**Hand-over after the visit to the rental firm**

They hire out robots by the month to factories that need one for a season. They want a floor-mounted six-axis industrial arm for heavy handling, and would take 300 a year. Their units are re-bolted every few weeks, taught by beginners and crashed. It is a middle-priced machine: cost counts, but so does a unit that goes straight out again.

What they need:

- Payload 80 kg, with its centre of gravity up to 100 mm in front of the tool flange. Reach 2200 mm from the main upright axis to the wrist centre, all round the base.
- At least 90°/s on the three main axes and 130°/s on the three wrist axes. Repeatability ±0.1 mm.
- Mass no more than 850 kg, for their lifting gear.
- It bolts to their steel pallets: eight M20 points, at 275 mm from one centre line and 215 mm from the other, in every combination. The base, with its connectors unplugged, stays within 550 mm of the main axis.
- Tool flange to ISO 9409-1-125-6-M10, because they own the grippers.
- At least two air lines and 20 signal wires for the gripper, brought up to the rear end of the forearm.
- Supply 380 V three-phase, 6 kW. The control cabinet with the drives is separate and not part of this job.
- IP54.
- If the power fails, the arm holds its load where it is.
- If an axis with limited travel runs past its end at full speed, no large part may be damaged. Small, cheap parts may be used up.
- Two fitters change any motor at the customer's site within an hour, and set the axis to zero again without measuring equipment.

## Design

I start with the arm stretched out level, because that sizes everything behind it. I put the shoulder axis 260 mm in front of the main axis, make the lower arm 900 mm, and set the forearm 200 mm above the elbow axis with 1021 mm to the wrist centre. That gives 260 + 900 + √(200² + 1021²) = 2200 mm. The flange is 208 mm further on and the load 100 mm beyond it.

The payload then asks 80 × 9.81 × 2.24 = 1.76 kN m of the shoulder (J2) and 80 × 9.81 × 1.34 = 1.05 kN m of the elbow (J3). The arm's own weight adds an estimated 2.46 and 0.51, so I design for 4.2 and 1.56 kN m.

**Where the weight goes**

A spring or gas balancer would relieve J2, but it is one more thing to service and to crash into. A 42 N m motor through 144:1 at 85% gives 5.1 kN m, and the reducer is rated at 4.9. The arm can do without a balancer.

The wrist motors could sit at the wrist, with short gearing. The winding, rotor and brake of one weigh 5.3 kg. Two of them at the wrist centre would add 2 × 5.3 × 9.81 × 1.04 = 108 N m to J3, whose 1.6 kN m reducer has only 40 to spare. So all three go behind the elbow, where their weight lies nearly over J3's axis. The price is a set of long shafts inside the forearm.

A forked lower arm would carry the load centrally, but it needs a second bearing at each end and encloses the motors. I take a single arm on one side, with the J2 and J3 motors in the open on the other. The arm then sits about 210 mm off the load's plane, which twists it with roughly 0.5 kN m. I accept that and give it a closed box section of ductile iron with 13 mm walls. Half way up, an estimated 2.7 kN m on a section modulus of about 340 cm³ is 8 MPa, so stiffness decides the section.

**Six joints, checked one by one**

Each joint ends in a bought cycloidal reducer with its own main bearings. They tolerate 2.5 times their rated torque, which suits machines that get crashed. Three motor sizes cover six joints: two large, one long and three small. Motor torque through the gearing at 85%, against the reducer's rating:

- J1: 42 × 141 gives 5.0 kN m; rating 3.1. No gravity acts here.
- J2: 5.1 kN m; rating 4.9, need 4.2.
- J3: 14 × 156 gives 1.86 kN m; rating 1.6, need 1.56.
- J4: 7 × 93 gives 550 N m; rating 490.
- J5: 7 × 88 gives 520 N m; rating 412. The payload needs 80 × 9.81 × 0.308 = 242.
- J6: 7 × 78 gives 470 N m; rating 412.

The mitre gears in the wrist limit J5 and J6 to a peak of 820 N m.

J1 needs a free centre for the cables. Its reducer is hollow, and the motor stands 114 mm to one side and drives it through 23 and 91 teeth. Tooth play here comes before the reducer and is divided by it: 0.1 mm at 91 mm radius, over 35.6, is 0.07 mm at full reach. Grinding the teeth would cut that. I leave them hobbed and case-hardened, since approaching a point from one side hides most of the play.

For the wrist, three gear pairs of 24:69, 29:64 and 34:59 share one centre distance of 93 mm. The wheels nest in one another, and each pinion slides in past the wheels behind its own. A 45 mm tube carries J5's motion down the forearm and a 14 mm bar inside it carries J6's. Mitre gears turn both at the wrist, and J6 also crosses three spur gears under a flat cover. The catch is that turning J4 moves J5 and J6, and turning J5 moves J6. The controller has to correct for it.

**Stops that are meant to be used up**

A fixed post on the base would cost J1 some of its full turn, because the post and the pin that hits it both have width. I use a dog that swings 18° each way, so J1 works over ±180° and meets a polyurethane buffer just beyond. In a full-speed crash the dog lies solid against the base, and a soft steel striker of 34 mm under the turret bends. J2 and J3 end on polyamide pads that crush. Striker and pads each come off with one screw. J4 and J6 have no hard stops; the controller limits them. J5 is to get pads as well.

**Making 300 a year**

Base, turret, lower arm and elbow housing are sand castings in ductile iron. Welded boxes would need far more labour for the same closed shapes, and 300 a year doesn't pay for metal moulds. They get 1 to 2° of draft on most walls and about 3 mm of stock on machined faces. The J3 stop lug is thicker than the arm's wall and needs a chill; the four hose bosses need risers.

Forearm, wrist body and wrist head are cast in A356 aluminium, because their weight counts at long range. The forearm's neck is 90 mm outside and 72 inside; about 0.5 kN m on 42 cm³ is 12 MPa.

Gears are 16MnCr5, hobbed and hardened. Motor shafts are turned C45. Plates are laser-cut sheet. Only the six encoder caps are moulded, since they add up to 1800 a year. Reducers, mitre gears, windings, brakes, bearings, seals and connectors are bought.

**Cables**

Seventeen lines rise through a 62 mm tube in J1: twelve motor cables, three air hoses, the user's cable and an earth. Each motor has its own power and signal cable, so a faulty one can be changed by itself. The bundle crosses J1, J2 and J3 on their axes and only twists, by about 150° a metre at most. No cable crosses a wrist axis. The user's lines end at a plate on the elbow.

**Assembly and service**

The base gets its dog and connector panel, then the J1 reducer, turret and motor. J2 and the lower arm follow, then the elbow with J3. The forearm goes in with its nested wheels and shafts. The wrist is built aside and slides onto the splines while the shafts still turn freely, so the wrist motors come after it.

Every motor comes off outwards with four screws and brings its pinion or input gear along. Its brake comes with it, so the arm must be propped first. For J2 and J3 the fitters sling the forearm from the lifting gear that sets the robot down, and strap it to the pallet on both sides so that it can't tip over backwards. That holds it in whatever pose a dead motor has left it. For a wrist motor the gripper comes off first. Each axis has a pair of 3 mm slots, and a gauge blade dropped into both marks zero.

**Check against the brief**

- Payload and reach: the 2200 mm is met; the 80 kg isn't shown at J3. Its need of 1.56 kN m is under 3% below the reducer's 1.6, and 0.51 of it is an estimate. The weights beyond the elbow have to be added up from the model; if the need passes 1.6, the wrist must get lighter or the reducer larger. Even by the estimate, beyond about 150 mm of overhang its reducer is over its rating with the arm stretched out level.
- All-round work: met, ±180°.
- Speed: the gearing gives 104°/s or more on the main axes and 155 or more at the wrist, with the motors at 2300 to 3100 rpm. Lifting at full stretch is limited by power: 6 kW × 0.85 / 4.2 kN m is about 70°/s sustained, so the 90°/s is missed there. Faster lifts are bursts, to be tested. At 90°/s they draw 4.2 × 1.57 / 0.85 = 7.8 kW, so the drives need capacitors for the peak, to be sized with the cabinet.
- Repeatability: to be tested.
- Mass: met, at an estimated 720 to 740 kg of the 850 allowed.
- Pallet and base size: met. The M20 holes match, and the furthest connector is about 480 mm from the axis, within the 550.
- Tool flange: met. It has the standard's six M10 threads, dowel hole, centre recess of 80 mm and rim of 160 mm. With a recess of 40 and a rim of 146, grippers that centre on either would need an adapter. The wide recess lies over the heads of the flange's own screws, which puts the face 8 mm further out. That and the heavier flange cost J3 about 13 N m. The counterbores for the heads notch the recess's wall, but a little over half of it is left to centre on.
- Tool services: met, with three air lines and a 26-way socket.
- Supply: 380 V met; average draw to be tested.
- IP54: gaskets, O-rings and lip seals throughout; to be tested.
- Holding without power: met. The brakes hold 72 × 144 = 10.4 kN m at J2, 24 × 156 = 3.7 at J3 and at least 16 × 78 = 1.2 at the wrist axes, where the load asks 4.2, 1.56 and about 0.24.
- Full-speed overrun: on J1 and J3, by estimate, only striker or pads are lost; to be tested. J2 is open: a pad crushed down to its screw head at 85 MPa takes about 1.2 kJ, but the stretched-out payload alone brings 1.0 and the arm adds its own. I have to work out how much the brake takes, and enlarge the pads if that falls short. J4 and J6 have no end to strike and no cable of ours to wind up. J5 has no stop, so well past its ±110° the wrist head can strike the forearm: missed there. It needs pads that crush between wrist body and head, as on J2 and J3. Their size has to be worked out: they must stop the head within the 10° or so before it meets the forearm, yet load the mitre gears with no more than 820 N m.
- Motor change in an hour: to be tested. Zero setting needs only the blade: met.
- Cost: not costed; whether it is middle-priced needs quotes for the castings and bought units.

One more weak spot is the floor of the wrist's gear case, where only about 2.5 mm of metal is left under some blind threads. Their drilling depth has to be held.

The model below still lacks the J5 pads, and I won't release it without them, nor before the sums for J3's load and J2's pads are done. The capacitors belong in the cabinet and don't hold it up.

design.py (build123d, millimetres) builds the pieces and their assembly, and ends with product, the parts list, where each made piece names the folder of its shop programs. Its other words: bodies: what moves as one, the first standing still; joins: how the copies of a body hold; joints: a tree, each at 0 in the pose drawn; stops: copies that meet at the end of a range; couples: gears, screws, belts and cables; followers: pushed along until they touch; cables: drawn only; order: each copy with the way it comes from, and how far; show: about six seconds of the product at work; stands: false if it is held, hung or bolted down; mounted: what a wall, door or bench holds; pushed: stays until it is moved on; yearly: how many are made in a year; spec: the ratings, loads, sizes and flows of such a product; drives: what moves each axis; tools: tool points with their payload. Part 1 of 5:

FILE: design.py
"""Six-axis industrial robot, 80 kg payload, 2200 mm reach.

The arm points to -x, upright, with the forearm level. The motors of J1 to J3 are on the -y side, the lower arm on the +y side.
"""

import math
from dataclasses import dataclass, replace
from functools import cache

from build123d import *


# ---------------------------------------------------------------- axes
SHOULDER_X, SHOULDER_Z = -260, 665
ARM_LENGTH, ELBOW_RISE, FOREARM_LENGTH, FLANGE_REACH = 900, 200, 1021, 208
ELBOW_Z = SHOULDER_Z + ARM_LENGTH
FOREARM_Z = ELBOW_Z + ELBOW_RISE
MOTOR_FACE_X = -379  # back of the elbow box: lengths along the forearm count from here
WRIST_X = SHOULDER_X - FOREARM_LENGTH
WRIST_AT = MOTOR_FACE_X - WRIST_X

# ---------------------------------------------------------------- shop standards
STOCK = 3  # left on cast faces that are machined
DRAFT = 1.5
LEAD_IN = 0.5
SEAL_LEAD_IN = (2.5, 20)  # depth and angle, in each bore that an O-ring is pushed into
PLAY = 0.04  # in a ground or bored hub, and of every pilot: H7/h6
TIGHT = 0.01  # of a bearing's seat on a shaft: k5
SLIDING = 0.02  # of a bearing's outer ring, G6: it is bonded in a steel seat, so that only the inner ring's fit takes from its C3 clearance
PRESS = 0.06  # of a rotor, pin or bush
CORD, GROOVE_DEPTH, GROOVE_WIDTH = 2.5, 2, 3.4  # all O-rings: squeezed 20%
PITCH = {3: 0.5, 4: 0.7, 5: 0.8, 6: 1, 8: 1.25, 10: 1.5, 12: 1.75, 16: 2}
CLEAR = {3: 3.4, 4: 4.5, 5: 5.5, 6: 6.6, 8: 9, 10: 11, 12: 13.5, 16: 17.5, 20: 22}
COUNTERBORE = {3: 6.5, 4: 8, 5: 10, 6: 11, 8: 15, 10: 18, 12: 20, 16: 26}
CAP_HEAD = {3: (5.5, 2.5), 4: (7, 3), 5: (8.5, 4), 6: (10, 5), 8: (13, 6), 10: (16, 8), 12: (18, 10), 16: (24, 14)}  # ISO 4762: head, key
BUTTON_HEAD = {4: (7.6, 2.2, 2.5), 5: (9.5, 2.75, 3), 6: (10.5, 3.3, 4)}  # ISO 7380: head, height, key
DRILL_POINT = 140
MODULE, PRESSURE_ANGLE = 2, 20  # all gears
BACKLASH = 0.05  # off each tooth, for the quench: the teeth are hardened, but not ground
BEARINGS = {"6008": (40, 68, 15), "6202": (15, 35, 11), "6204": (20, 47, 14), "6205": (25, 52, 15), "6206": (30, 62, 16), "6208": (40, 80, 18),
            "6804": (20, 32, 7), "6808": (40, 52, 7), "6900": (10, 22, 6), "6901": (12, 24, 6), "6902": (15, 28, 7), "6909": (45, 68, 12)}
GAUGE = (3, 2)  # width and depth of the slots on both sides of each axis: a gauge blade drops into both at zero
ZERO_DOWELS = [(-7.5, 0), (7.5, 0)]
DOWEL_SLOT = (1, 0.06)  # longer and wider than its dowel: the pilot centres a carrier, and the dowel only clocks it
FOOT = (Align.CENTER, Align.CENTER, Align.MIN)
HUNG = (Align.CENTER, Align.CENTER, Align.MAX)
CENTRE = [(0, 0)]


def sin(angle):
    return math.sin(math.radians(angle))


def cos(angle):
    return math.cos(math.radians(angle))


def tan(angle):
    return math.tan(math.radians(angle))


def spigot_for(seat):
    return seat - PLAY


def polar(radius, angles):
    return [(radius * cos(a), radius * sin(a)) for a in angles]


def ring(diameter, count, start=0):
    return polar(diameter / 2, [start + 360 * k / count for k in range(count)])


def quartered(points):
    """The points, and their copies turned by each quarter."""
    return [p for angle in (0, 90, 180, 270) for p in turned(points, angle)]


def turned(points, angle):
    return [(x * cos(angle) - y * sin(angle), x * sin(angle) + y * cos(angle), *r) for x, y, *r in points]


def about(centre, points):
    return [(centre[0] + x, centre[1] + y, *r) for x, y, *r in points]


def both_sides(points):
    """An outline that is symmetric about its first axis, from its one half."""
    return [*points, *((x, -y, *r) for x, y, *r in reversed(points) if y)]


def oblong(x0, x1, y0, y1, radius=0):
    return [(x0, y0, radius), (x1, y0, radius), (x1, y1, radius), (x0, y1, radius)]


def block_outline(size, radius):
    return oblong(-size[0] / 2, size[0] / 2, -size[1] / 2, size[1] / 2, radius)


@dataclass(frozen=True)
class Side:
    """A face of a piece, square to an axis. Points on it are (y, z), (x, z) or (x, y)."""
    way: str  # out of the metal
    level: float

    @property
    def normal(self):
        return Vector(*(int(self.way[0] + "1") * (axis == self.way[1]) for axis in "XYZ"))

    def point(self, at=(0, 0), out=0):
        place = list(at[:2])
        place.insert("XYZ".index(self.way[1]), self.level)
        return Vector(*place) + self.normal * out

    def place(self, at=(0, 0), out=0):
        return Plane(self.point(at, out), x_dir=(0, 1, 0) if self.way[1] == "X" else (1, 0, 0), z_dir=self.normal).location


@dataclass(frozen=True)
class Slant:
    """A side that is turned about the y axis, from x toward z."""
    side: Side
    angle: float

    @property
    def normal(self):
        return self.side.normal.rotate(Axis.Y, -self.angle)

    def point(self, at=(0, 0), out=0):
        return self.place(at, out).position

    def place(self, at=(0, 0), out=0):
        return Rot(0, -self.angle, 0) * self.side.place(at, out)


def outline(points):
    """A sketch through corners (x, y) or (x, y, radius)."""
    area = sum(a[0] * b[1] - b[0] * a[1] for a, b in zip(points, [*points[1:], points[0]]))
    with BuildSketch() as sketch:
        Polygon(*(p[:2] for p in (points if area > 0 else points[::-1])), align=None)
        for x, y, *radius in points:
            if radius and radius[0]:
                fillet(sketch.vertices().sort_by_distance((x, y, 0))[0], radius[0])
    return sketch.sketch


def prism(points, side, height, taper=0):
    """The outline on that side, drawn out of it by height."""
    plane = {"X": Plane.YZ.offset(side.level), "Y": Plane.XZ.offset(-side.level), "Z": Plane.XY.offset(side.level)}[side.way[1]]
    with BuildPart() as part:
        extrude(plane * outline(points), amount=height, dir=side.normal, taper=taper)
    return part.part


def revolved(points, axis="Z", at=(0, 0)):
    """The half section (radius, length along the axis, corner radius), turned about an axis through at."""
    with BuildPart() as part:
        revolve(Plane.XZ * outline(points), axis=Axis.Z)
    return part.part.moved(Side("+" + axis, 0).place(at))


def seal_mouth(radius, level, inward):
    """The lead-in of a bore for an O-ring, from the face to the wall."""
    depth, angle = SEAL_LEAD_IN
    return [(radius + depth * tan(angle), level), (radius, level + inward * depth)]


def stepped(start, outside, inside=(), edge=LEAD_IN, sealed=None):
    """The half section of a turned piece from its steps (diameter, where it ends), chamfered on the outside and at the mouths.
    sealed: the end, +Z or -Z, at which an O-ring enters the bore."""
    def flank(steps):
        return [p for (d, end), begin in zip(steps, [start, *(e for _, e in steps)]) for p in ((d / 2, begin), (d / 2, end))]

    corners = flank(outside) + flank(inside or [(0, outside[-1][1])])[::-1]
    section = []
    for k, (a, b, c) in enumerate(zip([corners[-1], *corners], corners, [*corners[1:], corners[0]])):
        before, after = Vector(*b) - Vector(*a), Vector(*c) - Vector(*b)
        size = min(edge, 0.4 * before.length, 0.4 * after.length)
        if (sealed, k) == ("+Z", 2 * len(outside)):
            section += seal_mouth(*b, -1)
        elif (sealed, k) == ("-Z", len(corners) - 1):
            section += seal_mouth(*b, 1)[::-1]
        elif b[0] and before.cross(after).Z > 0 and size > 0.25 and (k <= 2 * len(outside) or k == len(corners) - 1):
            section += [tuple(Vector(*b) - before.normalized() * size)[:2], tuple(Vector(*b) + after.normalized() * size)[:2]]
        else:
            section.append(b)
    return section


# ---------------------------------------------------------------- machined features
@dataclass(frozen=True)
class Holes:
    """Drilled, tapped or reamed from a side. head: diameter and height of the counterbore above that side."""
    side: Side
    at: list
    d: float
    depth: float
    kind: str = "drill"
    head: tuple = None
    pitch: float = 0

    @property
    def drill(self):
        return {"drill": self.d, "ream": self.d - (0.2 if self.d <= 13 else 0.5), "tap": round(self.d - self.pitch + 0.01, 1)}[self.kind]

    @property
    def drill_depth(self):
        return self.depth + {"drill": 0, "ream": 2 if self.d > 3 else 0.6, "tap": 2 * self.pitch}[self.kind]

    def solids(self):
        r, core, deep = self.d / 2, self.drill / 2, self.drill_depth
        top = [(0, self.head[1]), (self.head[0] / 2, self.head[1]), (self.head[0] / 2, 0)] if self.head else [(0, 0)]
        step = [(r, -self.depth), (core, -self.depth)] if self.kind != "drill" else []
        hole = revolved([*top, (r, 0), *step, (core, -deep), (0, -deep - core / tan(DRILL_POINT / 2))])
        return [hole.moved(self.side.place(p)) for p in self.at]

    def places(self, out=0):
        return [self.side.place(p, out) for p in self.at]

    def threads(self):
        return [{"male": False, "d": self.d, "pitch": self.pitch, "from": self.side.point(p), "to": self.side.point(p, -self.depth)} for p in self.at]


def tapped(side, at, size, depth, pitch=0, head=None):
    return Holes(side, at, size, depth, "tap", head, pitch or PITCH[size])


def clearance(side, at, size, depth, sunk=0):
    return Holes(side, at, CLEAR[size], depth + 0.5, head=(COUNTERBORE[size], sunk) if sunk else None)


@dataclass(frozen=True)
class Bore:
    """A round seat that opens on a side. cored: the hole that is there before; fit: it locates something, and has a lead-in;
    sealed: an O-ring is pushed into it."""
    side: Side
    d: float
    depth: float
    cored: float = 0
    at: tuple = ((0, 0),)
    fit: bool = True
    sealed: bool = False

    def solids(self):
        r = self.d / 2
        mouth = seal_mouth(r, 0, -1) if self.sealed else [(r + LEAD_IN, 0), (r, -LEAD_IN)] if self.fit else [(r, 0)]
        seat = revolved([(0, 0), *mouth, (r, -self.depth), (0, -self.depth)])
        return [seat.moved(self.side.place(p)) for p in self.at]


@dataclass(frozen=True)
class Flat:
    """All that stands up to height above a side is milled away, inside an outline or a diameter, but for a spigot."""
    side: Side
    within: object
    height: float = STOCK
    at: tuple = ((0, 0),)
    spigot: float = 0
    cored: float = 0

    def solids(self):
        if isinstance(self.within, list):
            return [prism(self.within, self.side, self.height + 0.5)]
        r, inner, top = self.within / 2, self.spigot / 2, self.height
        tip = [(inner - LEAD_IN, top + 0.5), (inner - LEAD_IN, top), (inner, top - LEAD_IN)] if inner else [(0, top + 0.5)]
        room = revolved([(inner, 0), (r, 0), (r, top + 0.5), *tip])
        return [room.moved(self.side.place(p)) for p in self.at]


@dataclass(frozen=True)
class Pocket:
    """Milled down to a side, inside an outline."""
    side: Side
    within: list
    height: float

    def solids(self):
        return [prism(self.within, self.side, self.height + 0.5)]


class Slot(Pocket):
    """A pocket with four equal corners, little wider than its cutter."""


@dataclass(frozen=True)
class Undercut:
    """A ring between two diameters that a disc cutter faces behind a flange."""
    side: Side
    between: tuple
    height: float

    def solids(self):
        return [revolved(oblong(self.between[0] / 2, self.between[1] / 2, 0, self.height + 2)).moved(self.side.place())]


@dataclass(frozen=True)
class Groove:
    """An O-ring's groove along a closed path; its floor is a side that looks up or down."""
    side: Side
    path: Wire
    width: float = 3.175

    def solids(self):
        band = Face(self.path.offset_2d(self.width / 2), [self.path.offset_2d(-self.width / 2)])
        with BuildPart() as room:
            extrude(band.moved(Pos(0, 0, self.side.level)), amount=GROOVE_DEPTH + 0.5, dir=self.side.normal)
        return [room.part]


def machined(blank, cuts):
    """The blank less its machined features."""
    with BuildPart() as part:
        add(blank)
        for kind in (Flat, Pocket, Undercut, Groove, Bore, Holes):
            if tools := [solid for cut in cuts.values() if isinstance(cut, kind) for solid in cut.solids()]:
                add(tools, mode=Mode.SUBTRACT)
    return part.part


def gauge_slot(side, at, length, turn=0, above=0):
    """above: how far a cast skin may stand over the side."""
    width, depth = GAUGE
    floor = Side(side.way, side.level - depth * sum(side.normal))
    return Pocket(floor, about(at, turned(oblong(-length / 2, length / 2, -width / 2, width / 2, 1.2), turn)), depth + above)


def lofted(sections, ruled=False):
    with BuildPart() as part:
        loft([s.faces()[0] for s in sections], ruled=ruled)
    return part.part


# ---------------------------------------------------------------- base
BASE_TOP, PLINTH_TOP, FOOT_TOP, COLLAR_Z = 250, 30, 39, 216
BASE_HALF, PLINTH_HALF, BASE_WALL, BASE_COLLAR_R = 300, 255, 16, 232
PLINTH = quartered([(PLINTH_HALF, 100, 8), (BASE_HALF, 145, 8), (BASE_HALF, 250, 8), (250, BASE_HALF, 8), (145, BASE_HALF, 8), (100, PLINTH_HALF, 8)])
FOOT_PAD = [(299, 249, 7), (249, 299, 7), (164, 299, 7), (164, 255, 7), (255, 164, 7), (299, 164, 7)]
BOX_TOP, BOX_BACK, BOX_HALF, BOX_NECK, BOX_WALL = 245, 422, 214, 162, 13
WINDOW_HALF, WINDOW_Z = 170, (64, 212)
DOG_PIVOT, DOG_Z, DOG_SHANK, DOG_HALF, DOG_BUFFER = (372, 0), BASE_TOP + 2, (36, 45), 31, (60, 30, 20)
DOG_SWING, DOG_SOLID = 18, 21  # a buffer meets its post; the dog's flank meets the saddle between the posts
POST_X, POST_Y, POST_TOP, POST_KNEE, POST_BEVEL, SADDLE_TOP = (317, 395), 102, 320, 376, 8, 267
ANCHORS = quartered([(275, 215), (215, 275)])
J1_SPIGOT, J1_CASE_BOLTS = 355, ring(406, 16, 11.25)
PANEL_BOLTS = [(y, z) for y in (-186, -62, 62, 186) for z in (48, 228)]
BASE_EARTH = (0, 47)
FLOOR_Z, FLOOR_HALF, FLOOR_CORNER, FLOOR_BOLTS = 8, 243, 140, quartered([(234, -60), (234, 60), (196, 196)])
BASE_ZERO = (Side("-X", 3 - BASE_COLLAR_R), (0, 237), 90)


def zero_seat(side, at, turn, depth=7):
    """The flat, the thread and the two dowel holes for a zero block."""
    return {"zero seat": Flat(side, 32, 4, [at]), "zero thread": tapped(side, [at], 4, depth),
            "zero dowel holes": Holes(side, about(at, turned(ZERO_DOWELS, turn)), 3, 5, "ream")}


def dowel_slot(floor, radius, angle, d, depth):
    """It points at the pilot, so the dowel goes in whatever its distance from there."""
    length, width = (d + more for more in DOWEL_SLOT)
    return Slot(floor, turned(about((radius, 0), block_outline((length, width), d / 2 - 0.1)), angle), depth)


def plug_hole(side, at, depth, sunk):
    """A spot-faced M10x1 port of a grease room."""
    return tapped(side, [at], 10, depth, 1, (17, sunk) if sunk else None)


def face_groove(bore):
    """The two diameters of the groove of an O-ring in a face."""
    return bore + CORD - GROOVE_WIDTH, bore + CORD + GROOVE_WIDTH


def beside_dog(x, half, swing):
    """The point at x on a face that lies half from the middle of the swung dog."""
    return x, (half - (x - DOG_PIVOT[0]) * sin(swing)) / cos(swing)


def stop_post():
    """A buffer of the dog meets the slanted face flat."""
    front, knee = (beside_dog(x, DOG_HALF + DOG_BUFFER[2] - 0.8, DOG_SWING) for x in (POST_X[0], POST_KNEE))
    plan = [(POST_X[1], POST_Y, 4), (POST_X[0], POST_Y, 4), (*front, 4), (*knee, 10), (POST_X[1], knee[1], 4)]
    bevel = [(POST_Y, POST_TOP), (POST_Y, POST_TOP - POST_BEVEL), (POST_Y - POST_BEVEL, POST_TOP)]
    with BuildPart() as post:
        add(prism(plan, Side("+Z", BOX_TOP), POST_TOP - BOX_TOP, DRAFT))
        add(prism(bevel, Side("+X", POST_X[0]), POST_X[1] - POST_X[0]), mode=Mode.SUBTRACT)
    return post.part


def base_section(z, corner, radius, spread):
    """Four side arcs and four corner arcs, which lie on centres corner from both centre lines."""
    flat = radius + corner * (1 + tan(spread / 2))
    a = (corner + radius * cos(spread), corner + radius * sin(spread))
    points = quartered([(a[0], -a[1]), (flat, 0), a, (corner + radius * cos(45), corner + radius * sin(45))])
    with BuildSketch(Plane.XY.offset(z)) as sketch:
        with BuildLine():
            for k in range(0, 16, 2):
                ThreePointArc(points[k], points[k + 1], points[(k + 2) % 16])
        make_face()
    return sketch.sketch


def floor_outline(grown=0):
    half = FLOOR_HALF + grown
    return oblong(-half, half, -half, half, FLOOR_CORNER + grown)


def base_cone():
    return lofted([base_section(PLINTH_TOP, 92, 150, 3), base_section(COLLAR_Z, 0, BASE_COLLAR_R + 1, 29)], ruled=True)


def box_plan(inset, back):
    """The neck flares into the collar."""
    neck = BOX_NECK - inset
    return both_sides([(100, neck + 28, 11), (134, neck + 28, 11), (178, neck, 40), (330 + inset / 2, neck, 30), (382 + inset / 2, BOX_HALF - inset, 14),
                       (back, BOX_HALF - inset, 11 - inset / 4)])


@cache
def base_skin():
    with BuildPart() as box:
        add(prism(box_plan(0, BOX_BACK + 5.5), Side("+Z", PLINTH_TOP), BOX_TOP - PLINTH_TOP, 1))
        fillet(box.faces().sort_by(Axis.Z)[-1].edges(), 6)
        add(prism(oblong(*POST_X, -POST_Y, POST_Y, 4), Side("+Z", BOX_TOP), SADDLE_TOP - BOX_TOP, DRAFT))
        fillet(box.faces().filter_by_position(Axis.Z, BOX_TOP, BOX_TOP)[0].inner_wires()[0].edges(), 5)
        with Locations((*DOG_PIVOT, BOX_TOP)):
            Cone(35, 34, DOG_Z + STOCK - BOX_TOP, align=FOOT)
    post = stop_post()
    with BuildPart() as base:
        add(prism(PLINTH, Side("-Z", PLINTH_TOP), PLINTH_TOP + STOCK, DRAFT))
        add(base_cone())
        fillet(base.edges().filter_by(lambda e: abs(e.center().Z - PLINTH_TOP) < 0.01 and max(abs((e @ 0.5).X), abs((e @ 0.5).Y)) < 246), 7)
        add(revolved([(0, COLLAR_Z), (BASE_COLLAR_R + 1, COLLAR_Z), (BASE_COLLAR_R, BASE_TOP + STOCK, 7), (0, BASE_TOP + STOCK)]))
        pad = prism(FOOT_PAD, Side("+Z", PLINTH_TOP), FOOT_TOP - PLINTH_TOP, 8)
        with PolarLocations(0, 4):
            add(pad)
        add(box.part)
        add([post, post.mirror(Plane.XZ)])
    return base.part


@cache
def base_room():
    """The core: the inside of the cone and of the connector box."""
    ring_z = BASE_TOP - 42
    with BuildPart() as duct:
        add(prism(box_plan(BOX_WALL + 3, BOX_BACK - 19), Side("+Z", PLINTH_TOP + BOX_WALL), BOX_TOP - PLINTH_TOP - 2 * BOX_WALL - 6))
        add(base_cone(), mode=Mode.SUBTRACT)
        with Locations((0, 0, COLLAR_Z)):
            Cylinder(BASE_COLLAR_R + 1, 30, align=FOOT, mode=Mode.SUBTRACT)
        add(prism(oblong(-110, 110, 60, 180, 25), Side("+X", 150), 120))
        add(prism(oblong(-WINDOW_HALF, WINDOW_HALF, *WINDOW_Z, 16), Side("+X", BOX_BACK - 30), 50))
        with Locations((*DOG_PIVOT, BOX_TOP - 46)):
            Cone(32, 35, 34, align=FOOT, mode=Mode.SUBTRACT)
    with BuildPart() as room:
        add(lofted([base_section(-STOCK - 5, 100, 130 - BASE_WALL + 8, 3), base_section(ring_z, 0, BASE_COLLAR_R - BASE_WALL, 29)], ruled=True))
        fillet(room.faces().sort_by(Axis.Z)[-1].edges(), 12)
        with Locations((0, 0, ring_z - 5)):
            Cylinder(J1_SPIGOT / 2 - 4, 60, align=FOOT)
        add(duct.part)
    return room.part


@cache
def base_casting():
    with BuildPart() as casting:
        add(base_skin())
        add(base_room(), mode=Mode.SUBTRACT)
    return casting.part


BASE_CUTS = {
    "sole": Flat(Side("-Z", 0), oblong(-310, 310, -310, 310)),
    "floor recess": Pocket(Side("-Z", FLOOR_Z), floor_outline(1), FLOOR_Z),
    "floor threads": tapped(Side("-Z", FLOOR_Z), FLOOR_BOLTS, 6, 10),
    "reducer face": Flat(Side("+Z", BASE_TOP), 2 * BASE_COLLAR_R + 6, cored=J1_SPIGOT - 8),
    "reducer seat": Bore(Side("+Z", BASE_TOP), J1_SPIGOT, 44, J1_SPIGOT - 8, sealed=True),
    "case threads": tapped(Side("+Z", BASE_TOP), J1_CASE_BOLTS, 12, 25),
    "anchor holes": Holes(Side("+Z", FOOT_TOP - 1), ANCHORS, CLEAR[20], FOOT_TOP + STOCK, head=(40, 2)),
    "dowel holes": Holes(Side("-Z", 0), quartered([(258, 258)]), 16, FOOT_TOP + 1, "ream"),
    "jacking threads": tapped(Side("-Z", 0), quartered([(228, 228)]), 12, FOOT_TOP + 4),
    "dog way": Pocket(Side("+Z", DOG_Z), both_sides([(*beside_dog(x, DOG_HALF, DOG_SOLID), 10) for x in (DOG_PIVOT[0] + 8, POST_X[0] - 22)]), SADDLE_TOP - DOG_Z),
    "dog tail way": Pocket(Side("+Z", DOG_Z), about(DOG_PIVOT, oblong(-18, 52, -37, 37, 10)), SADDLE_TOP - DOG_Z),
    "dog pin hole": Bore(Side("+Z", DOG_Z), DOG_SHANK[0], DOG_SHANK[1] + 1, at=[DOG_PIVOT]),
    "panel face": Flat(Side("+X", BOX_BACK), oblong(-230, 230, 0, 260), 6),
    "panel threads": tapped(Side("+X", BOX_BACK), PANEL_BOLTS, 6, 12.5),
    "earth thread": tapped(Side("+X", BOX_BACK), [BASE_EARTH], 6, 12.5),
    **zero_seat(*BASE_ZERO),
}


def make_base():
    return machined(base_casting(), BASE_CUTS)


# ---------------------------------------------------------------- turret
TURRET_R, SKIRT_Z, NOSE_Z, DECK_Z, RIM_Z = 229, 293, 325, 385, 405
NOSE_X, NOSE_HALF = -275, 87
J1_CARRIER_D, J1_CARRIER_Z, J1_BOLT_Z = 324, 330, DECK_Z - 2
J1_CARRIER_BOLTS = polar(130, [group + step for group in (90, 193, 347) for step in (-21, -7, 7, 21)])
J1_TEETH = (23, 91)
J1_MOTOR_AT, J1_MOTOR_Z = (0, -MODULE * sum(J1_TEETH) / 2), 475
CABLE_TUBE_D = 75
PAD_RELIEF, PAD_WALL = (43, 46), 8  # the motor pad keeps off the cable tube, and the room in it leaves this wall there
SHOULDER = (SHOULDER_X, SHOULDER_Z)
DRUM_R, DRUM_Y, J2_MOTOR_Y, J2_SEAT_Y = 172, (-17, 110), -12, 55
J2_SPIGOT, J2_CASE_BOLTS = 284, ring(304, 24, 7.5)
LARGE_SPIGOT, LARGE_BOLTS = 114.3, ring(200, 4, 45)  # 180 motor frame
SMALL_SPIGOT, SMALL_BOLTS = 110, ring(145, 4, 45)  # 130 motor frame
# z, front, back, near and far side of the neck's front wall
NECK_ROWS = [(340, -274, -190, -86, 86), (375, -275, -222, -83, 84), (420, -285, -245, -68, 79), (465, -304, -262, -45, 78), (510, -340, -280, -21, 78),
             (548, -376, -300, -12, 78)]
DECK_DRAINS = (0, 55, 110)  # notches in the rim, down to the deck
STRIKER_AT, STRIKER_D, STRIKER_SEAT_Z, TUBE_SEAT_Z = (-250, 0), 34, NOSE_Z + 50, 366
LUG_R, LUG_Y, LUG_ANGLE, STOP_PAD = (185, 215), 84, 14, (30, 30, 25)  # on the lower arm; 6 outside the drum's zero block
J2_RANGE, J2_STOPS = (-70, 160), (-78, 163)
TURRET_BRACKET_BOLTS = [(-20, 153), (20, 153)]
DRUM_ZERO = (Side("-X", SHOULDER_X - DRUM_R + 2), (96, SHOULDER_Z), 0)
TURRET_PLUGS = [(Side("-Y", -197), (-25, 425), 26, 8), (Side("+Z", DECK_Z - 2), (-98, -106), 12, 4), (Side("-Y", 4), (SHOULDER_X, SHOULDER_Z + 122), 20, 4)]
J2_DRAIN = (Side("-Y", 4), (SHOULDER_X + 115, SHOULDER_Z - 42), 20, 4)


@cache
def turret_disc():
    """Dish, nose and motor pad: all that the pattern draws."""
    touch = polar(TURRET_R - 2, [124])[0]
    with BuildPart() as nose:
        add(prism(both_sides([(-100, 100), touch, (NOSE_X, NOSE_HALF, 6)]), Side("+Z", NOSE_Z), 42, DRAFT))
        fillet(nose.faces().sort_by(Axis.Z)[-1].edges().filter_by(lambda e: e.center().X < -130), 4)
    with BuildPart() as pad:
        add(revolved([(0, DECK_Z - 2), (90, DECK_Z - 2), (87, J1_MOTOR_Z + STOCK), (0, J1_MOTOR_Z + STOCK)], at=J1_MOTOR_AT))
        with Locations(*((x, y, DECK_Z - 2) for x, y in about(J1_MOTOR_AT, LARGE_BOLTS))):
            Cone(22, 18, J1_MOTOR_Z + STOCK - DECK_Z + 2, align=FOOT)
        with Locations((0, 0, DECK_Z - 2)):
            Cone(*PAD_RELIEF, 100, align=FOOT, mode=Mode.SUBTRACT)
    with BuildPart() as disc:
        add(revolved([(0, SKIRT_Z), (TURRET_R - 1, SKIRT_Z), (TURRET_R, NOSE_Z),
                      (TURRET_R - 2, RIM_Z, 14), (201, RIM_Z, 8), (192, DECK_Z, 12), (0, DECK_Z)]))
        add(nose.part)
        add(pad.part)
        add([prism(turned(oblong(180, TURRET_R + 10, -10, 10, 4), angle), Side("+Z", DECK_Z - 1), 30, -8) for angle in DECK_DRAINS], mode=Mode.SUBTRACT)
        add(turret_room(), mode=Mode.SUBTRACT)
    return disc.part


@cache
def turret_room():
    """The under core: the room inside the skirt, the gear room and the way of the pinion."""
    with BuildPart() as room:
        add(revolved([(0, SKIRT_Z - 25), (211, SKIRT_Z - 25), (207, 364, 10), (174, 364, 10), (174, 321, 3), (158, 321, 3), (157, J1_CARRIER_Z - STOCK, 2),
                      (106, J1_CARRIER_Z - STOCK, 4), (104, 364, 8), (0, 364)]))
        add(revolved([(0, 300), (30, 300), (30, 392, 6), (66, 394, 12), (66, 455, 10), (53, 457, 2), (53, J1_MOTOR_Z + 30), (0, J1_MOTOR_Z + 30)],
                     at=J1_MOTOR_AT))
        with Locations((0, 0, DECK_Z - 2)):
            Cone(*(r + PAD_WALL for r in PAD_RELIEF), 100, align=FOOT, mode=Mode.SUBTRACT)
    return room.part


@cache
def turret_shoulder():
    """Neck and drum: all that the shoulder core forms."""
    near, far = DRUM_Y
    drum = revolved([(0, near), (DRUM_R, near, 10), (DRUM_R, far + STOCK), (0, far + STOCK)], "Y", SHOULDER)
    wall = lofted([Plane.XY.offset(z) * outline(oblong(*sides, 9)) for z, *sides in NECK_ROWS])
    with BuildPart() as cheek:
        add(prism([(-255, 360), (-140, 360), (-162, 440, 60), (-135, 520, 60), (-42, 610, 30), (-42, 648, 10), (-120, 648), (-255, 540)],
                  Side("+Y", near + 6), 28))
        fillet(cheek.faces().sort_by(Axis.Y)[0].edges().filter_by(lambda e: e.center().Z > 361 and e.center().X > -170), 5)
    with BuildPart() as far_cheek:
        add(prism([(-240, 360), (-20, 360), (-52, 480, 100), (-46, 600), (-150, 600), (-240, 540)], Side("+Y", 76), 28))
        fillet(far_cheek.edges().filter_by(lambda e: 361 < e.center().Z < 599 and abs(e.center().Y - 90) > 13), 8)
    with BuildPart() as ledges:  # a pad of the arm meets each one flat, with all its face
        face, top = STOP_PAD[2], LUG_Y + STOP_PAD[0]
        for way, angle, start in ((1, J2_STOPS[0], near + 20), (-1, J2_STOPS[1], 72)):
            corners = [(way * face, 140), (way * (face + 54), 130), (way * (face + 54), 204, 10), (way * face, LUG_R[1] + 4, 4)]
            add(prism(about(SHOULDER, turned(corners, angle - way * LUG_ANGLE)), Side("+Y", start), top - start))
        add(revolved(oblong(0, DRUM_R + 4, far - 1, top + 1), "Y", SHOULDER), mode=Mode.SUBTRACT)
    with BuildPart() as shoulder:
        add(drum)
        add(wall)
        add(cheek.part)
        add(far_cheek.part)
        add(ledges.part)
        add(revolved([(0, near - 1), (150, near - 1), (145, 2, 6), (0, 2)], "Y", SHOULDER), mode=Mode.SUBTRACT)
        add(prism(about(SHOULDER, oblong(-92, 92, -92, 92, 22)), Side("-Y", 3), 3 + STOCK - J2_MOTOR_Y))
        # reducer room
        add(revolved([(0, near - 5), (52, near - 5), (52, 20), (137, 20, 6), (138, J2_SEAT_Y + STOCK), (158, J2_SEAT_Y + STOCK, 3), (160, far + 5),
                      (0, far + 5)], "Y", SHOULDER), mode=Mode.SUBTRACT)
    return shoulder.part


@cache
def turret_casting():
    with BuildPart() as casting:
        add(turret_shoulder())
        with Locations((0, 0, 364)):
            Cylinder(215, 40, align=HUNG, mode=Mode.SUBTRACT)
        add(turret_disc())
    return casting.part


def gear_room_rim():
    """The path of the O-ring on the J1 carrier: inside its screws, outside the pinion and the grease way."""
    with BuildSketch() as room:
        Circle(155)
        add(outline([(0, 0), *polar(240, (221, 270, 319))]), mode=Mode.INTERSECT)
        Circle(113)
        fillet(room.vertices().filter_by(lambda v: v.Y < -1), 8)
    return room.sketch.wires()[0]


TURRET_CUTS = {
    "skirt": Flat(Side("-Z", NOSE_Z - 4), 2 * TURRET_R + 4, NOSE_Z - 4 - SKIRT_Z, spigot=2 * TURRET_R - 7),
    "carrier seat": Bore(Side("-Z", 321), J1_CARRIER_D, J1_CARRIER_Z - 321, 206),
    "cable tube collar": Bore(Side("-Z", TUBE_SEAT_Z - 2), 84, 2, fit=False),
    "cable tube seat": Bore(Side("-Z", TUBE_SEAT_Z), CABLE_TUBE_D, 21),
    "striker seat": Bore(Side("-Z", NOSE_Z), STRIKER_D, STRIKER_SEAT_Z - NOSE_Z, at=[STRIKER_AT]),
    "striker thread": tapped(Side("-Z", STRIKER_SEAT_Z), [STRIKER_AT], 8, 17),
    "gauge slot": gauge_slot(Side("-Z", NOSE_Z), (NOSE_X + 2, 0), 18, above=1),
    "O-ring groove": Groove(Side("-Z", J1_CARRIER_Z + GROOVE_DEPTH), gear_room_rim()),
    "grease channel": Pocket(Side("-Z", J1_CARRIER_Z + 4), turned(oblong(94, 149.5, -5, 5, 4.9), 227), 4),
    "bracket threads": tapped(Side("+Z", DECK_Z), TURRET_BRACKET_BOLTS, 6, 13),
    "carrier holes": clearance(Side("+Z", J1_BOLT_Z), J1_CARRIER_BOLTS, 16, J1_BOLT_Z - J1_CARRIER_Z, 3),
    "J1 motor face": Flat(Side("+Z", J1_MOTOR_Z), about(J1_MOTOR_AT, oblong(-100, 100, -94, 93))),
    "J1 motor seat": Bore(Side("+Z", J1_MOTOR_Z), LARGE_SPIGOT, 23, 104, [J1_MOTOR_AT]),
    "J1 motor threads": tapped(Side("+Z", J1_MOTOR_Z), about(J1_MOTOR_AT, LARGE_BOLTS), 12, 22),
    "drum face": Flat(Side("+Y", DRUM_Y[1]), 2 * DRUM_R + 6, at=[SHOULDER], cored=318),
    "flange room": Bore(Side("+Y", DRUM_Y[1]), 328, DRUM_Y[1] - J2_SEAT_Y, 316, [SHOULDER], fit=False),
    "J2 reducer seat": Bore(Side("+Y", J2_SEAT_Y), J2_SPIGOT, 32, 268, [SHOULDER], sealed=True),
    "J2 case threads": tapped(Side("+Y", J2_SEAT_Y), about(SHOULDER, J2_CASE_BOLTS), 12, 26),
    "J2 motor face": Flat(Side("-Y", J2_MOTOR_Y), 246, at=[SHOULDER], cored=104),
    "J2 motor seat": Bore(Side("-Y", J2_MOTOR_Y), LARGE_SPIGOT, 34, 104, [SHOULDER]),
    "J2 motor threads": tapped(Side("-Y", J2_MOTOR_Y), about(SHOULDER, LARGE_BOLTS), 12, 22),
    **{f"grease port {k}": plug_hole(*plug) for k, plug in enumerate(TURRET_PLUGS, 1)},
    "drain port": plug_hole(*J2_DRAIN),
    "grease way": Holes(TURRET_PLUGS[1][0], [TURRET_PLUGS[1][1]], 6, DECK_Z - J1_CARRIER_Z),
    **zero_seat(*DRUM_ZERO, 9),
}


def make_turret():
    return machined(turret_casting(), TURRET_CUTS)


# ---------------------------------------------------------------- lower arm: origin on the J2 axis
ARM_PARTING, ARM_WALL = 212, 13
# z, half width, near face, far face, chamfer
ARM_ROWS = [(0, 149, 118, 242, 16), (130, 143, 118, 243, 30), (235, 133, 127, 256, 38), (335, 122, 143, 268, 42), (485, 110, 158, 274, 42),
            (635, 105, 161, 272, 42), (735, 105, 159, 268, 41), (815, 108, 151, 263, 34), (ARM_LENGTH, 113, 150, 262, 22)]
ARM_ROOM_ROWS = [(60, 105, 176, 229, 10), (150, 120, 166, 232, 16), (235, 120, 143, 243, 31),
                 *((z, w - ARM_WALL, a + ARM_WALL, b - ARM_WALL, c - 8) for z, w, a, b, c in ARM_ROWS[3:6]),
                 (735, 91, 175, 255, 30), (800, 84, 186, 251, 18), (860, 70, 191, 248, 10)]
ARM_TOP = (0, ARM_LENGTH)
J2_HUB_R, J2_HUB_Y, J2_CARRIER_D, J2_CARRIER_Y, J2_BOLT_Y = 152, (114, 245), 244, 135, 170
J3_HUB_R, J3_HUB_Y, J3_CARRIER_D, J3_CARRIER_Y, J3_BOLT_Y = 116, (146, 265), 180, 156, 184
J2_CARRIER_BOLTS = polar(94, [group + step for group in (30, 150, 270) for step in (-30, -10, 10, 30)])
J3_CARRIER_BOLTS = polar(66, [group + step for group in (30, 150, 270) for step in (-24, 0, 24)])
J2_COVER_D, J2_COVER_BOLTS = 256, ring(240, 6)
J3_COVER_D, J3_COVER_BOLTS = 196, ring(180, 6)
ARM_BOSS_Z, ARM_BOSS_D = 435, 138
ARM_ZERO = (Side("-X", 6 - J2_HUB_R), (128, 0), 0)
J3_LUG_R, J3_LUG_X, J3_LUG_Y, J3_PAD_DROPS = (145, 186), (-60, 0), 133, (152, 166)  # front and rear; the pads lie so far under the axis
J3_RANGE, J3_STOPS, J3_STOP_PAD = (-170, 85), (-172, 87), (19, 35, 20)
HATCH_AT, HATCH_Y, HATCH_HALF, HATCH_WINDOW, HATCH_BOLTS = (0, 450), 271, 70, 48, quartered([(58, 58)])  # over the harness clamp
ARM_EARTH = (Side("+Y", J2_BOLT_Y), (0, -52))
ARM_DRAIN = (Side("-Z", -J2_HUB_R), (0, 188))  # the lowest point inside the upright arm
HOSE_BOSSES, HOSE_BOSS_D, HOSE_BOSS_Y = [(x, z) for x in (-80, 80) for z in (226, 782)], 30, 290  # for the user's hose pack


def arm_section(z, half, near, far, bevel, corner=24):
    lean = tan(2)
    flank = [(half - bevel, near, 8), (half - lean * (ARM_PARTING - near - bevel), near + bevel, 8), (half, ARM_PARTING),
             (half - lean * (far - ARM_PARTING), far, corner)]
    return Plane.XY.offset(z) * outline([*flank, *((-x, y, *r) for x, y, *r in reversed(flank))])


def arm_hub(radius, faces, carrier_d, carrier_y, at):
    near, far = faces[0] - STOCK, faces[1] + STOCK
    relief = 0.27 * carrier_d
    return revolved([(0, carrier_y + 2), (relief - 2, carrier_y + 2, 3), (relief, carrier_y - 4, 2), (carrier_d / 2 - 6, carrier_y - 4, 3),
                     (carrier_d / 2 - 4, near), (radius - 4, near, 2), (radius, ARM_PARTING),
                     (radius - 1.5, far, 18), (0, far)], "Y", at)


def stop_lug(radii, ends, y, at, up, angle=0):
    """An arc about an axis, over it (up = 1) or under it, that stands out to y from the arm's near face. Its ends are turned apart by angle."""
    (inner, outer), height = radii, 45
    lean = height * tan(DRAFT)
    front, rear = (turned([(x + way * (STOCK + lean), up * r) for r in (inner / 2, outer + 20)[::way]], -way * angle) for x, way in zip(ends, (-1, 1)))
    with BuildPart() as lug:
        add(revolved([(inner, y), (outer, y), (outer + lean, y + height), (inner - lean, y + height)], "Y", at))
        add(prism(about(at, front + rear), Side("-Y", y + height), height, DRAFT), mode=Mode.INTERSECT)
    return lug.part


def hatch_outline(half, radius):
    return about(HATCH_AT, oblong(-half, half, -half, half, radius))


@cache
def arm_skin():
    with BuildPart() as arm:
        add(lofted([arm_section(*row) for row in ARM_ROWS]))
        for radius, faces, d, y, at in ((J2_HUB_R, J2_HUB_Y, J2_CARRIER_D, J2_CARRIER_Y, (0, 0)), (J3_HUB_R, J3_HUB_Y, J3_CARRIER_D, J3_CARRIER_Y, ARM_TOP)):
            add(revolved([(0, 100), (d / 2, 100), (d / 2, y + 2), (0, y + 2)], "Y", at), mode=Mode.SUBTRACT)
            add(arm_hub(radius, faces, d, y, at))
        add(revolved([(0, 148), (ARM_BOSS_D / 2 - 1, 148, 2), (ARM_BOSS_D / 2, 170), (0, 170)], "Y", (0, ARM_BOSS_Z)))
        add(stop_lug(LUG_R, (0, 0), LUG_Y, (0, 0), 1, LUG_ANGLE))
        add(stop_lug(J3_LUG_R, J3_LUG_X, J3_LUG_Y, ARM_TOP, -1))
        add(prism(hatch_outline(HATCH_HALF, 14), Side("+Y", HATCH_Y - 9), 9 + STOCK - 0.5, DRAFT))
        with Locations(*(Side("+Y", 250).place(at) for at in HOSE_BOSSES)):
            Cone(HOSE_BOSS_D / 2 + 1.5, HOSE_BOSS_D / 2, HOSE_BOSS_Y + STOCK - 250, align=FOOT)
    return arm.part


@cache
def arm_room():
    """The core: the shank's inside, and a room over each ring of carrier screws."""
    with BuildPart() as room:
        add(lofted([arm_section(*row, corner=11) for row in ARM_ROOM_ROWS]))
        for radius, far, floor, mouth, at in ((J2_HUB_R, J2_HUB_Y[1], J2_BOLT_Y, 112, (0, 0)), (J3_HUB_R, J3_HUB_Y[1], J3_BOLT_Y, 82, ARM_TOP)):
            add(revolved([(0, floor + 2), (radius - 17, floor + 2, 10), (radius - 17, far - 14, 10), (mouth, far - 14), (mouth, far + 8), (0, far + 8)],
                         "Y", at))
        add(prism(hatch_outline(HATCH_WINDOW + 1, 11), Side("+Y", HATCH_Y - 30), 50, DRAFT))
    return room.part


@cache
def arm_casting():
    with BuildPart() as casting:
        add(arm_skin())
        add(arm_room(), mode=Mode.SUBTRACT)
    return casting.part


def pad_seats(joint, pad, ends, y, heights, angle=0):
    """The two milled ends of a stop lug, and the threads for its pads. The floor beside each keeps its pad from turning."""
    cuts, depth = {}, pad[0] + 0.5
    for end, way, x, z in zip(("front", "rear"), (-1, 1), ends, heights):
        cuts[f"{joint} {end} pad seat"] = Pocket(Side("-Y", y + depth), turned(oblong(*sorted((x, x + way * 22)), z - 35, z + 35, 10), -way * angle), depth)
        cuts[f"{joint} {end} pad thread"] = tapped(Slant(Side("+X" if way > 0 else "-X", x), -way * angle), [(y + pad[0] / 2, z)], 6, 14)
    return cuts


ARM_CUTS = {
    "J2 hub face": Flat(Side("-Y", J2_HUB_Y[0]), 2 * J2_HUB_R, cored=224),
    "J2 carrier seat": Bore(Side("-Y", J2_HUB_Y[0]), J2_CARRIER_D, J2_CARRIER_Y - J2_HUB_Y[0], 226),
    "J2 carrier face": Flat(Side("-Y", J2_CARRIER_Y), J2_CARRIER_D - 4, 4, cored=120),
    "J3 hub face": Flat(Side("-Y", J3_HUB_Y[0]), 2 * J3_HUB_R, at=[ARM_TOP], cored=166),
    "J3 carrier seat": Bore(Side("-Y", J3_HUB_Y[0]), J3_CARRIER_D, J3_CARRIER_Y - J3_HUB_Y[0], 162, [ARM_TOP]),
    "J3 carrier face": Flat(Side("-Y", J3_CARRIER_Y), J3_CARRIER_D - 4, 4, [ARM_TOP], cored=88),
    "gate flat": Pocket(Side("+Y", ARM_PARTING - 16), oblong(-34, 34, -J2_HUB_R - 20, 2 - J2_HUB_R, 10), 50),
    "J2 cover face": Flat(Side("+Y", J2_HUB_Y[1]), 2 * J2_HUB_R, cored=220),
    "J3 cover face": Flat(Side("+Y", J3_HUB_Y[1]), 2 * J3_HUB_R, at=[ARM_TOP], cored=160),
    "J2 carrier holes": clearance(Side("+Y", J2_BOLT_Y), J2_CARRIER_BOLTS, 16, J2_BOLT_Y - J2_CARRIER_Y, 3),
    "J3 carrier holes": clearance(Side("+Y", J3_BOLT_Y), about(ARM_TOP, J3_CARRIER_BOLTS), 12, J3_BOLT_Y - J3_CARRIER_Y, 3),
    "earth thread": tapped(ARM_EARTH[0], [ARM_EARTH[1]], 6, 14, head=(44, 3)),
    "hatch face": Flat(Side("+Y", HATCH_Y), about(HATCH_AT, block_outline((240, 2 * HATCH_HALF + 2), 0))),
    "hatch threads": tapped(Side("+Y", HATCH_Y), about(HATCH_AT, HATCH_BOLTS), 5, 9),
    "J2 cover threads": tapped(Side("+Y", J2_HUB_Y[1]), J2_COVER_BOLTS, 5, 9),
    "J3 cover threads": tapped(Side("+Y", J3_HUB_Y[1]), about(ARM_TOP, J3_COVER_BOLTS), 5, 9),
    "boss faces": Flat(Side("+Y", HOSE_BOSS_Y), HOSE_BOSS_D + 4, at=HOSE_BOSSES),
    "boss threads": tapped(Side("+Y", HOSE_BOSS_Y), HOSE_BOSSES, 8, 16),
    "drain port": plug_hole(*ARM_DRAIN, 20, 0),
    **pad_seats("J2", STOP_PAD, (0, 0), LUG_Y, [sum(LUG_R) / 2] * 2, LUG_ANGLE),
    **pad_seats("J3", J3_STOP_PAD, J3_LUG_X, J3_LUG_Y, [ARM_LENGTH - drop for drop in J3_PAD_DROPS]),
    "gauge slot": gauge_slot(Side("-Y", J3_HUB_Y[0]), (J3_HUB_R - 9, ARM_LENGTH), 20),
    **zero_seat(*ARM_ZERO),
    "zero seat": Pocket(Side("-Y", J2_HUB_Y[0] + 27), oblong(ARM_ZERO[0].level - 22, ARM_ZERO[0].level, -50, 50, 10), 27),
}


def make_lower_arm():
    return machined(arm_casting(), ARM_CUTS)


# ---------------------------------------------------------------- elbow housing: origin on the J4 axis, in the motor face
BOX_LENGTH, BOX_SIDE, BOX_ROOF, BOX_FLOOR = 108, 140, 132, -125
J3_AT = (SHOULDER_X - MOTOR_FACE_X, -ELBOW_RISE)
ELBOW_HUB_R, ELBOW_HUB_Y, J3_MOTOR_Y, J3_SEAT_Y = 140, (22, 125), 30, 78
J3_SPIGOT, J3_CASE_BOLTS = 202, ring(221, 12, 15)
WRIST_TEETH = {4: (24, 69), 5: (29, 64), 6: (34, 59)}  # stepped, so that each pinion slides past the wheels behind its own
WRIST_CENTRES = MODULE * sum(WRIST_TEETH[4]) / 2
WRIST_MOTOR_AT = polar(WRIST_CENTRES, (225, 45, 135))  # (y, z) of the motors of J4, J5 and J6
ADAPTER_SPIGOT, ADAPTER_BOLTS = 216, ring(233, 12, 15)
BRACKET_Y, BRACKET_BOLTS, ELBOW_BRACKET_BOLTS = 137, [(-85, 58), (-41, 58)], [(-88, -56), (-88, -16)]
PLATE_ROWS = (-79, -11)
PLATE_BOLTS = [(x, y) for x in PLATE_ROWS for y in (-60, 60)]
MOTOR_WALL, FRONT_WALL, J3_ROOM_Y = 21, 18, 51  # no thread breaks into a grease room
LEDGE_Y = J3_LUG_Y + J3_STOP_PAD[0]
ELBOW_PLUG = (Side("-Y", 2 - BOX_SIDE), (-58, 33), 18, 4)
ELBOW_DRAIN = (Side("+Y", BRACKET_Y), (-78, -88), 28, 0)
J3_PLUG, J3_DRAIN = ((Side("-Y", J3_MOTOR_Y), at, 23, 0) for at in about(J3_AT, polar(86, (25, 270))))


@cache
def elbow_box():
    side, roof, floor = BOX_SIDE + 1, BOX_ROOF + STOCK + 2, BOX_FLOOR - 1
    face = [(-side, floor + 17, 10), (-side + 20, floor, 10), (side, floor, 12), (side, 98, 10), (side - 32, roof, 10), (-side + 34, roof, 10), (-side, 96, 10)]
    with BuildPart() as box:
        add(prism(face, Side("-X", STOCK), BOX_LENGTH + 2 * STOCK, 1))
        fillet(box.faces().sort_by(Axis.X)[0].edges(), 7)
    return box.part

@cache
def elbow_casting():
    near, far = ELBOW_HUB_Y
    chin_top, chin_foot = (-BOX_LENGTH + 2, -146), about(J3_AT, polar(ELBOW_HUB_R - 1, [219]))[0]
    with BuildPart() as chin:
        add(prism([(chin_top[0], -115), (*chin_top, 10), chin_foot, (chin_foot[0] + 17, chin_foot[1] + 14), (chin_top[0] + 24, -140), (chin_top[0] + 24, -115)],
                  Side("+Y", -110), 240))
        add(prism([(-104, -110), (-104, -146), (near + 8, chin_foot[1] - 2), (far - 2, chin_foot[1] - 2), (far + 4, -146), (far + 4, -110)], Side("+X", -120),
                  200), mode=Mode.INTERSECT)
    with BuildPart() as web:  # from the box to the hub
        add(prism([(-92, -115), (-92, -150), (10, -270), (100, -200), (70, -75), (-4, -75), (-4, -115)], Side("+Y", 0), 22))
        fillet(web.faces().sort_by(Axis.Z)[-1].edges().filter_by(Axis.X), 7)
    with BuildPart() as ledges:  # a pad of the arm meets each one flat, with all its face
        front, rear = J3_LUG_X[0] - J3_STOP_PAD[2], J3_LUG_X[1] + J3_STOP_PAD[2]
        for corners, angle in (([(front, -126, 4), (front, -176, 4), (front - 26, -176, 8), (front - 26, -126, 8)], J3_STOPS[1]),
                               ([(rear, -120), (rear, -188, 4), (rear + 24, -188, 10), (rear + 52, -104)], J3_STOPS[0])):
            start = far - 28 if angle < 0 else far
            add(prism(about(J3_AT, turned(corners, -angle)), Side("+Y", start), LEDGE_Y - start))
    with BuildPart() as elbow:
        add(ledges.part)
        add(elbow_box())
        add(chin.part)
        add(revolved([(0, near), (ELBOW_HUB_R, near, 12), (ELBOW_HUB_R, far + STOCK, 5), (0, far + STOCK)], "Y", J3_AT))
        with Locations((0, near + 12, 0), (0, far - 28, 0)):
            add(web.part)
        with Locations(*(Side("-X", STOCK).place(p) for p in polar(WRIST_CENTRES + 72.5, (45, 135, 225)))):
            Cone(12, 11, 28, align=FOOT)
        # gear room, reducer room and the window of the far web
        add(revolved([(0, far - 29), (20, far - 29), (21, far - 5), (0, far - 5)], "Y", (-48, -152)), mode=Mode.SUBTRACT)
        add(revolved(oblong(0, ELBOW_HUB_R + 1, far + STOCK, LEDGE_Y + 1), "Y", J3_AT), mode=Mode.SUBTRACT)
        add(prism(oblong(-124, 124, -109, 114, 42), Side("-X", -MOTOR_WALL), BOX_LENGTH - MOTOR_WALL - FRONT_WALL), mode=Mode.SUBTRACT)
        with Locations(Side("-X", -60).place()):
            Cylinder(ADAPTER_SPIGOT / 2 - 4, 60, align=FOOT, mode=Mode.SUBTRACT)
        with Locations(*(Side("+X", -MOTOR_WALL - 4).place(p) for p in WRIST_MOTOR_AT)):
            Cylinder(SMALL_SPIGOT / 2 - 4, MOTOR_WALL + 9, align=FOOT, mode=Mode.SUBTRACT)
        add(revolved([(0, near - 1), (114, near - 1), (110, J3_MOTOR_Y - STOCK, 3), (51, J3_MOTOR_Y - STOCK), (51, J3_ROOM_Y), (96, J3_ROOM_Y, 3),
                      (97, J3_SEAT_Y + STOCK),
                      (116, J3_SEAT_Y + STOCK, 3), (118, far + 5), (0, far + 5)], "Y", J3_AT), mode=Mode.SUBTRACT)
    return elbow.part


ELBOW_CUTS = {
    "front": Flat(Side("-X", -BOX_LENGTH), oblong(-150, 150, -150, 145)),
    "adapter seat": Bore(Side("-X", -BOX_LENGTH), ADAPTER_SPIGOT, FRONT_WALL + 2, ADAPTER_SPIGOT - 8, sealed=True),
    "adapter threads": tapped(Side("-X", -BOX_LENGTH), ADAPTER_BOLTS, 6, 12),
    "upper motor face": Flat(Side("+X", 0), oblong(-150, 150, -4, 145)),
    "lower motor face": Flat(Side("+X", 0), oblong(-150, 18, -140, 40)),
    "motor seats": Bore(Side("+X", 0), SMALL_SPIGOT, 5, SMALL_SPIGOT - 8, WRIST_MOTOR_AT),
    "motor threads": tapped(Side("+X", 0), [p for at in WRIST_MOTOR_AT for p in about(at, SMALL_BOLTS)], 8, 15),
    "roof": Flat(Side("+Z", BOX_ROOF), oblong(-120, 10, -130, 130), STOCK + 2),
    "plate threads": tapped(Side("+Z", BOX_ROOF), PLATE_BOLTS, 5, 9),
    "J4 gauge slot": gauge_slot(Side("+Z", BOX_ROOF), (2 - BOX_LENGTH, 0), 14),
    "bracket face": Pocket(Side("+Y", BRACKET_Y), oblong(-120, -10, -98, 112, 10), 4),
    "bracket threads": tapped(Side("+Y", BRACKET_Y), BRACKET_BOLTS + ELBOW_BRACKET_BOLTS, 5, 8.5),
    "grease port": plug_hole(*ELBOW_PLUG),
    "drain port": plug_hole(*ELBOW_DRAIN),
    "J3 grease port": plug_hole(*J3_PLUG),
    "J3 drain port": plug_hole(*J3_DRAIN),
    "hub face": Flat(Side("+Y", ELBOW_HUB_Y[1]), 2 * ELBOW_HUB_R - 2, at=[J3_AT], cored=230),
    "J3 gauge slot": gauge_slot(Side("+Y", ELBOW_HUB_Y[1]), (J3_AT[0] + ELBOW_HUB_R - 9, J3_AT[1]), 24),
    "flange room": Bore(Side("+Y", ELBOW_HUB_Y[1]), 242, ELBOW_HUB_Y[1] - J3_SEAT_Y, 232, [J3_AT], fit=False),
    "J3 reducer seat": Bore(Side("+Y", J3_SEAT_Y), J3_SPIGOT, 26, 188, [J3_AT], sealed=True),
    "J3 case threads": tapped(Side("+Y", J3_SEAT_Y), about(J3_AT, J3_CASE_BOLTS), 10, 21),
    "J3 motor face": Flat(Side("-Y", J3_MOTOR_Y), 200, at=[J3_AT], cored=102),
    "J3 motor seat": Bore(Side("-Y", J3_MOTOR_Y), SMALL_SPIGOT, J3_ROOM_Y + 1.5 - J3_MOTOR_Y, 102, [J3_AT]),
    "J3 motor threads": tapped(Side("-Y", J3_MOTOR_Y), about(J3_AT, SMALL_BOLTS), 8, 15),
}


def make_elbow_housing():
    return machined(elbow_casting(), ELBOW_CUTS)


# ---------------------------------------------------------------- forearm: z along J4 from the motor face, x up
# The forearm and both wrist castings leave the foundry heat-treated to T6.
ROOT_AT, ROOT_SPIGOT, COLLAR_AT, COLLAR_R, COLLAR_SPIGOT = 180, 96, 754, 72, 68
J4_CARRIER_BOLTS, COLLAR_BOLTS = ring(128, 8, 22.5), ring(120, 8, 22.5)
ROOT_R, COLLAR_THICKNESS, COLLAR_DOWEL = 88, 17, 60  # the dowel stands above the axis
FOREARM_PADS = [(382, 60), (542, 55)]  # where, how high


@cache
def forearm_skin():
    back, front = ROOT_AT - 5 - STOCK, COLLAR_AT + 8 + STOCK
    with BuildPart() as forearm:
        add(revolved([(0, back - 2), (52, back), (53, ROOT_AT - 1.5), (ROOT_R, ROOT_AT - 1.5), (ROOT_R, 203), (84, 204), (84, 208), (87, 209), (87, 221, 3),
                      (62, 225, 13),
                      (48, 612, 20), (45, 624, 20), (45, 732, 8), (COLLAR_R, 736, 3), (COLLAR_R, COLLAR_AT + 1.5), (39, COLLAR_AT + 1.5), (38, front),
                      (0, front + 2)]))
        for at, height in FOREARM_PADS:
            add(prism(oblong(-35, 35, at - 12, at + 12, 10), Side("+X", 25), height + 2 - 25, 3))
    return forearm.part


@cache
def forearm_room():
    return revolved([(0, 150), (40, 150), (40, 215, 20), (51, 260, 40), (39, 612), (36, 624), (36, 720, 15), (25, 745, 15), (25, 790), (0, 790)])


@cache
def forearm_casting():
    with BuildPart() as casting:
        add(forearm_skin())
        add(forearm_room(), mode=Mode.SUBTRACT)
    return casting.part


FOREARM_CUTS = {
    "root end": Flat(Side("-Z", ROOT_AT - 5), 112, STOCK + 2, cored=80),
    "root face": Flat(Side("-Z", ROOT_AT), 180, 5, spigot=spigot_for(ROOT_SPIGOT)),
    "carrier threads": tapped(Side("-Z", ROOT_AT), J4_CARRIER_BOLTS, 8, 22),
    "collar end": Flat(Side("+Z", COLLAR_AT + 8), 84, STOCK + 2, cored=50),
    "collar face": Flat(Side("+Z", COLLAR_AT), 148, 8, spigot=spigot_for(COLLAR_SPIGOT)),
    "shaft way": Bore(Side("+Z", COLLAR_AT + 8), 58, 32, 50, fit=False),
    "screw face": Undercut(Side("-Z", COLLAR_AT - COLLAR_THICKNESS), (102, 148), 5),
    "collar holes": clearance(Side("+Z", COLLAR_AT), COLLAR_BOLTS, 8, COLLAR_THICKNESS + 4),
    "dowel hole": Holes(Side("+Z", COLLAR_AT), [(COLLAR_DOWEL, 0)], 6, 9, "ream"),
    "gauge slot": gauge_slot(Side("+X", ROOT_R), (0, ROOT_AT + 10), 24, 90, 1),
    **{f"pad {k}": Flat(Side("+X", height), oblong(-40, 40, at - 13, at + 13), 2) for k, (at, height) in enumerate(FOREARM_PADS, 1)},
    **{f"pad {k} threads": tapped(Side("+X", height), [(-25, at), (25, at)], 6, 8) for k, (at, height) in enumerate(FOREARM_PADS, 1)},
}


def make_forearm():
    return machined(forearm_casting(), FOREARM_CUTS)


# ---------------------------------------------------------------- wrist body and head: origin in the wrist centre
NECK_END, NECK_FLANGE, BARREL_R, BARREL_FLANGE_R, BARREL_Y = WRIST_AT - COLLAR_AT, 16, 50, 58, (-60, 44)
J5_CARRIER_BOLTS, J5_DOWEL = polar(46, range(45, 360, 45)), (46, 112.5)  # radius and angle
WRIST_SPIGOT, WRIST_CASE_BOLTS, WRIST_PILOT = 136, ring(147, 16, 11.25), 66  # reducers of J5 and J6
QUILL_BEARING_X, NOSE_BEARING_X, SUPPORT_Y = (66, 125), -38, -41
QUILL_FLOAT, COLLAR_O_RING, IDLER_SHANK, IDLER_BOLTS = 0.2, 80, 10, [(0, -20), (0, 20)]
# Each of the wrist's three grease rooms is pumped through from a nipple to a plug, which is taken out for it: that of J5 from the bend cap to the barrel,
# that of J6 from the mitre gears to the reducer, and the spur gears' case from end to end.
WRIST_PLUG, HEAD_PLUG = (Side("+Z", BARREL_R - 3), (8, 0), 16, 5), (Side("+Y", 76), (-122.5, 0), 20, 8)
RING_ZERO = (Side("+Z", 85), (0, 75), 90)
RING_R, RING_Y, ROLL_RING_R, ROLL_SEAT_X = 87, (50, 89), 82, -165
CASE_R, CASE_Y, CASE_FRONT, CASE_FLOOR_Y = 52, (-65, -110), -121, -80
SPUR_TEETH = (20, 20, 22)
IDLER_X = -MODULE * sum(SPUR_TEETH[:2]) / 2
CROSS_X = (0, IDLER_X - MODULE * sum(SPUR_TEETH[1:]) / 2)
HEAD_NIPPLE = (Side("-Z", -36), (-93, 0), 16, 15)
CASE_NIPPLE, CASE_PLUG = ((Side("-Z", 2 - CASE_R), (x, -95), depth, 4) for x, depth in ((-88, 22), (-12, 14)))
CARTRIDGE_D, CARTRIDGE_BOLTS = 45, ring(53.5, 4, 45)
COVER_BOLTS = both_sides([polar(46, [30])[0], (-50, 45), (-110, 36)])


def stadium(radius, front, corner, draft=0):
    """Round about J5, square with cut corners at the front."""
    peak = [(front - (radius - corner) * tan(draft), 0)] if draft else []
    return both_sides([(radius, radius, radius - 0.5), (front + corner, radius, 4), (front, radius - corner, 4), *peak])


def gear_pocket(inset=0):
    return both_sides([(40 - inset, 44 - inset, 39 - inset), (-114 + inset, 31 - inset, 31.5 - 1.15 * inset)])
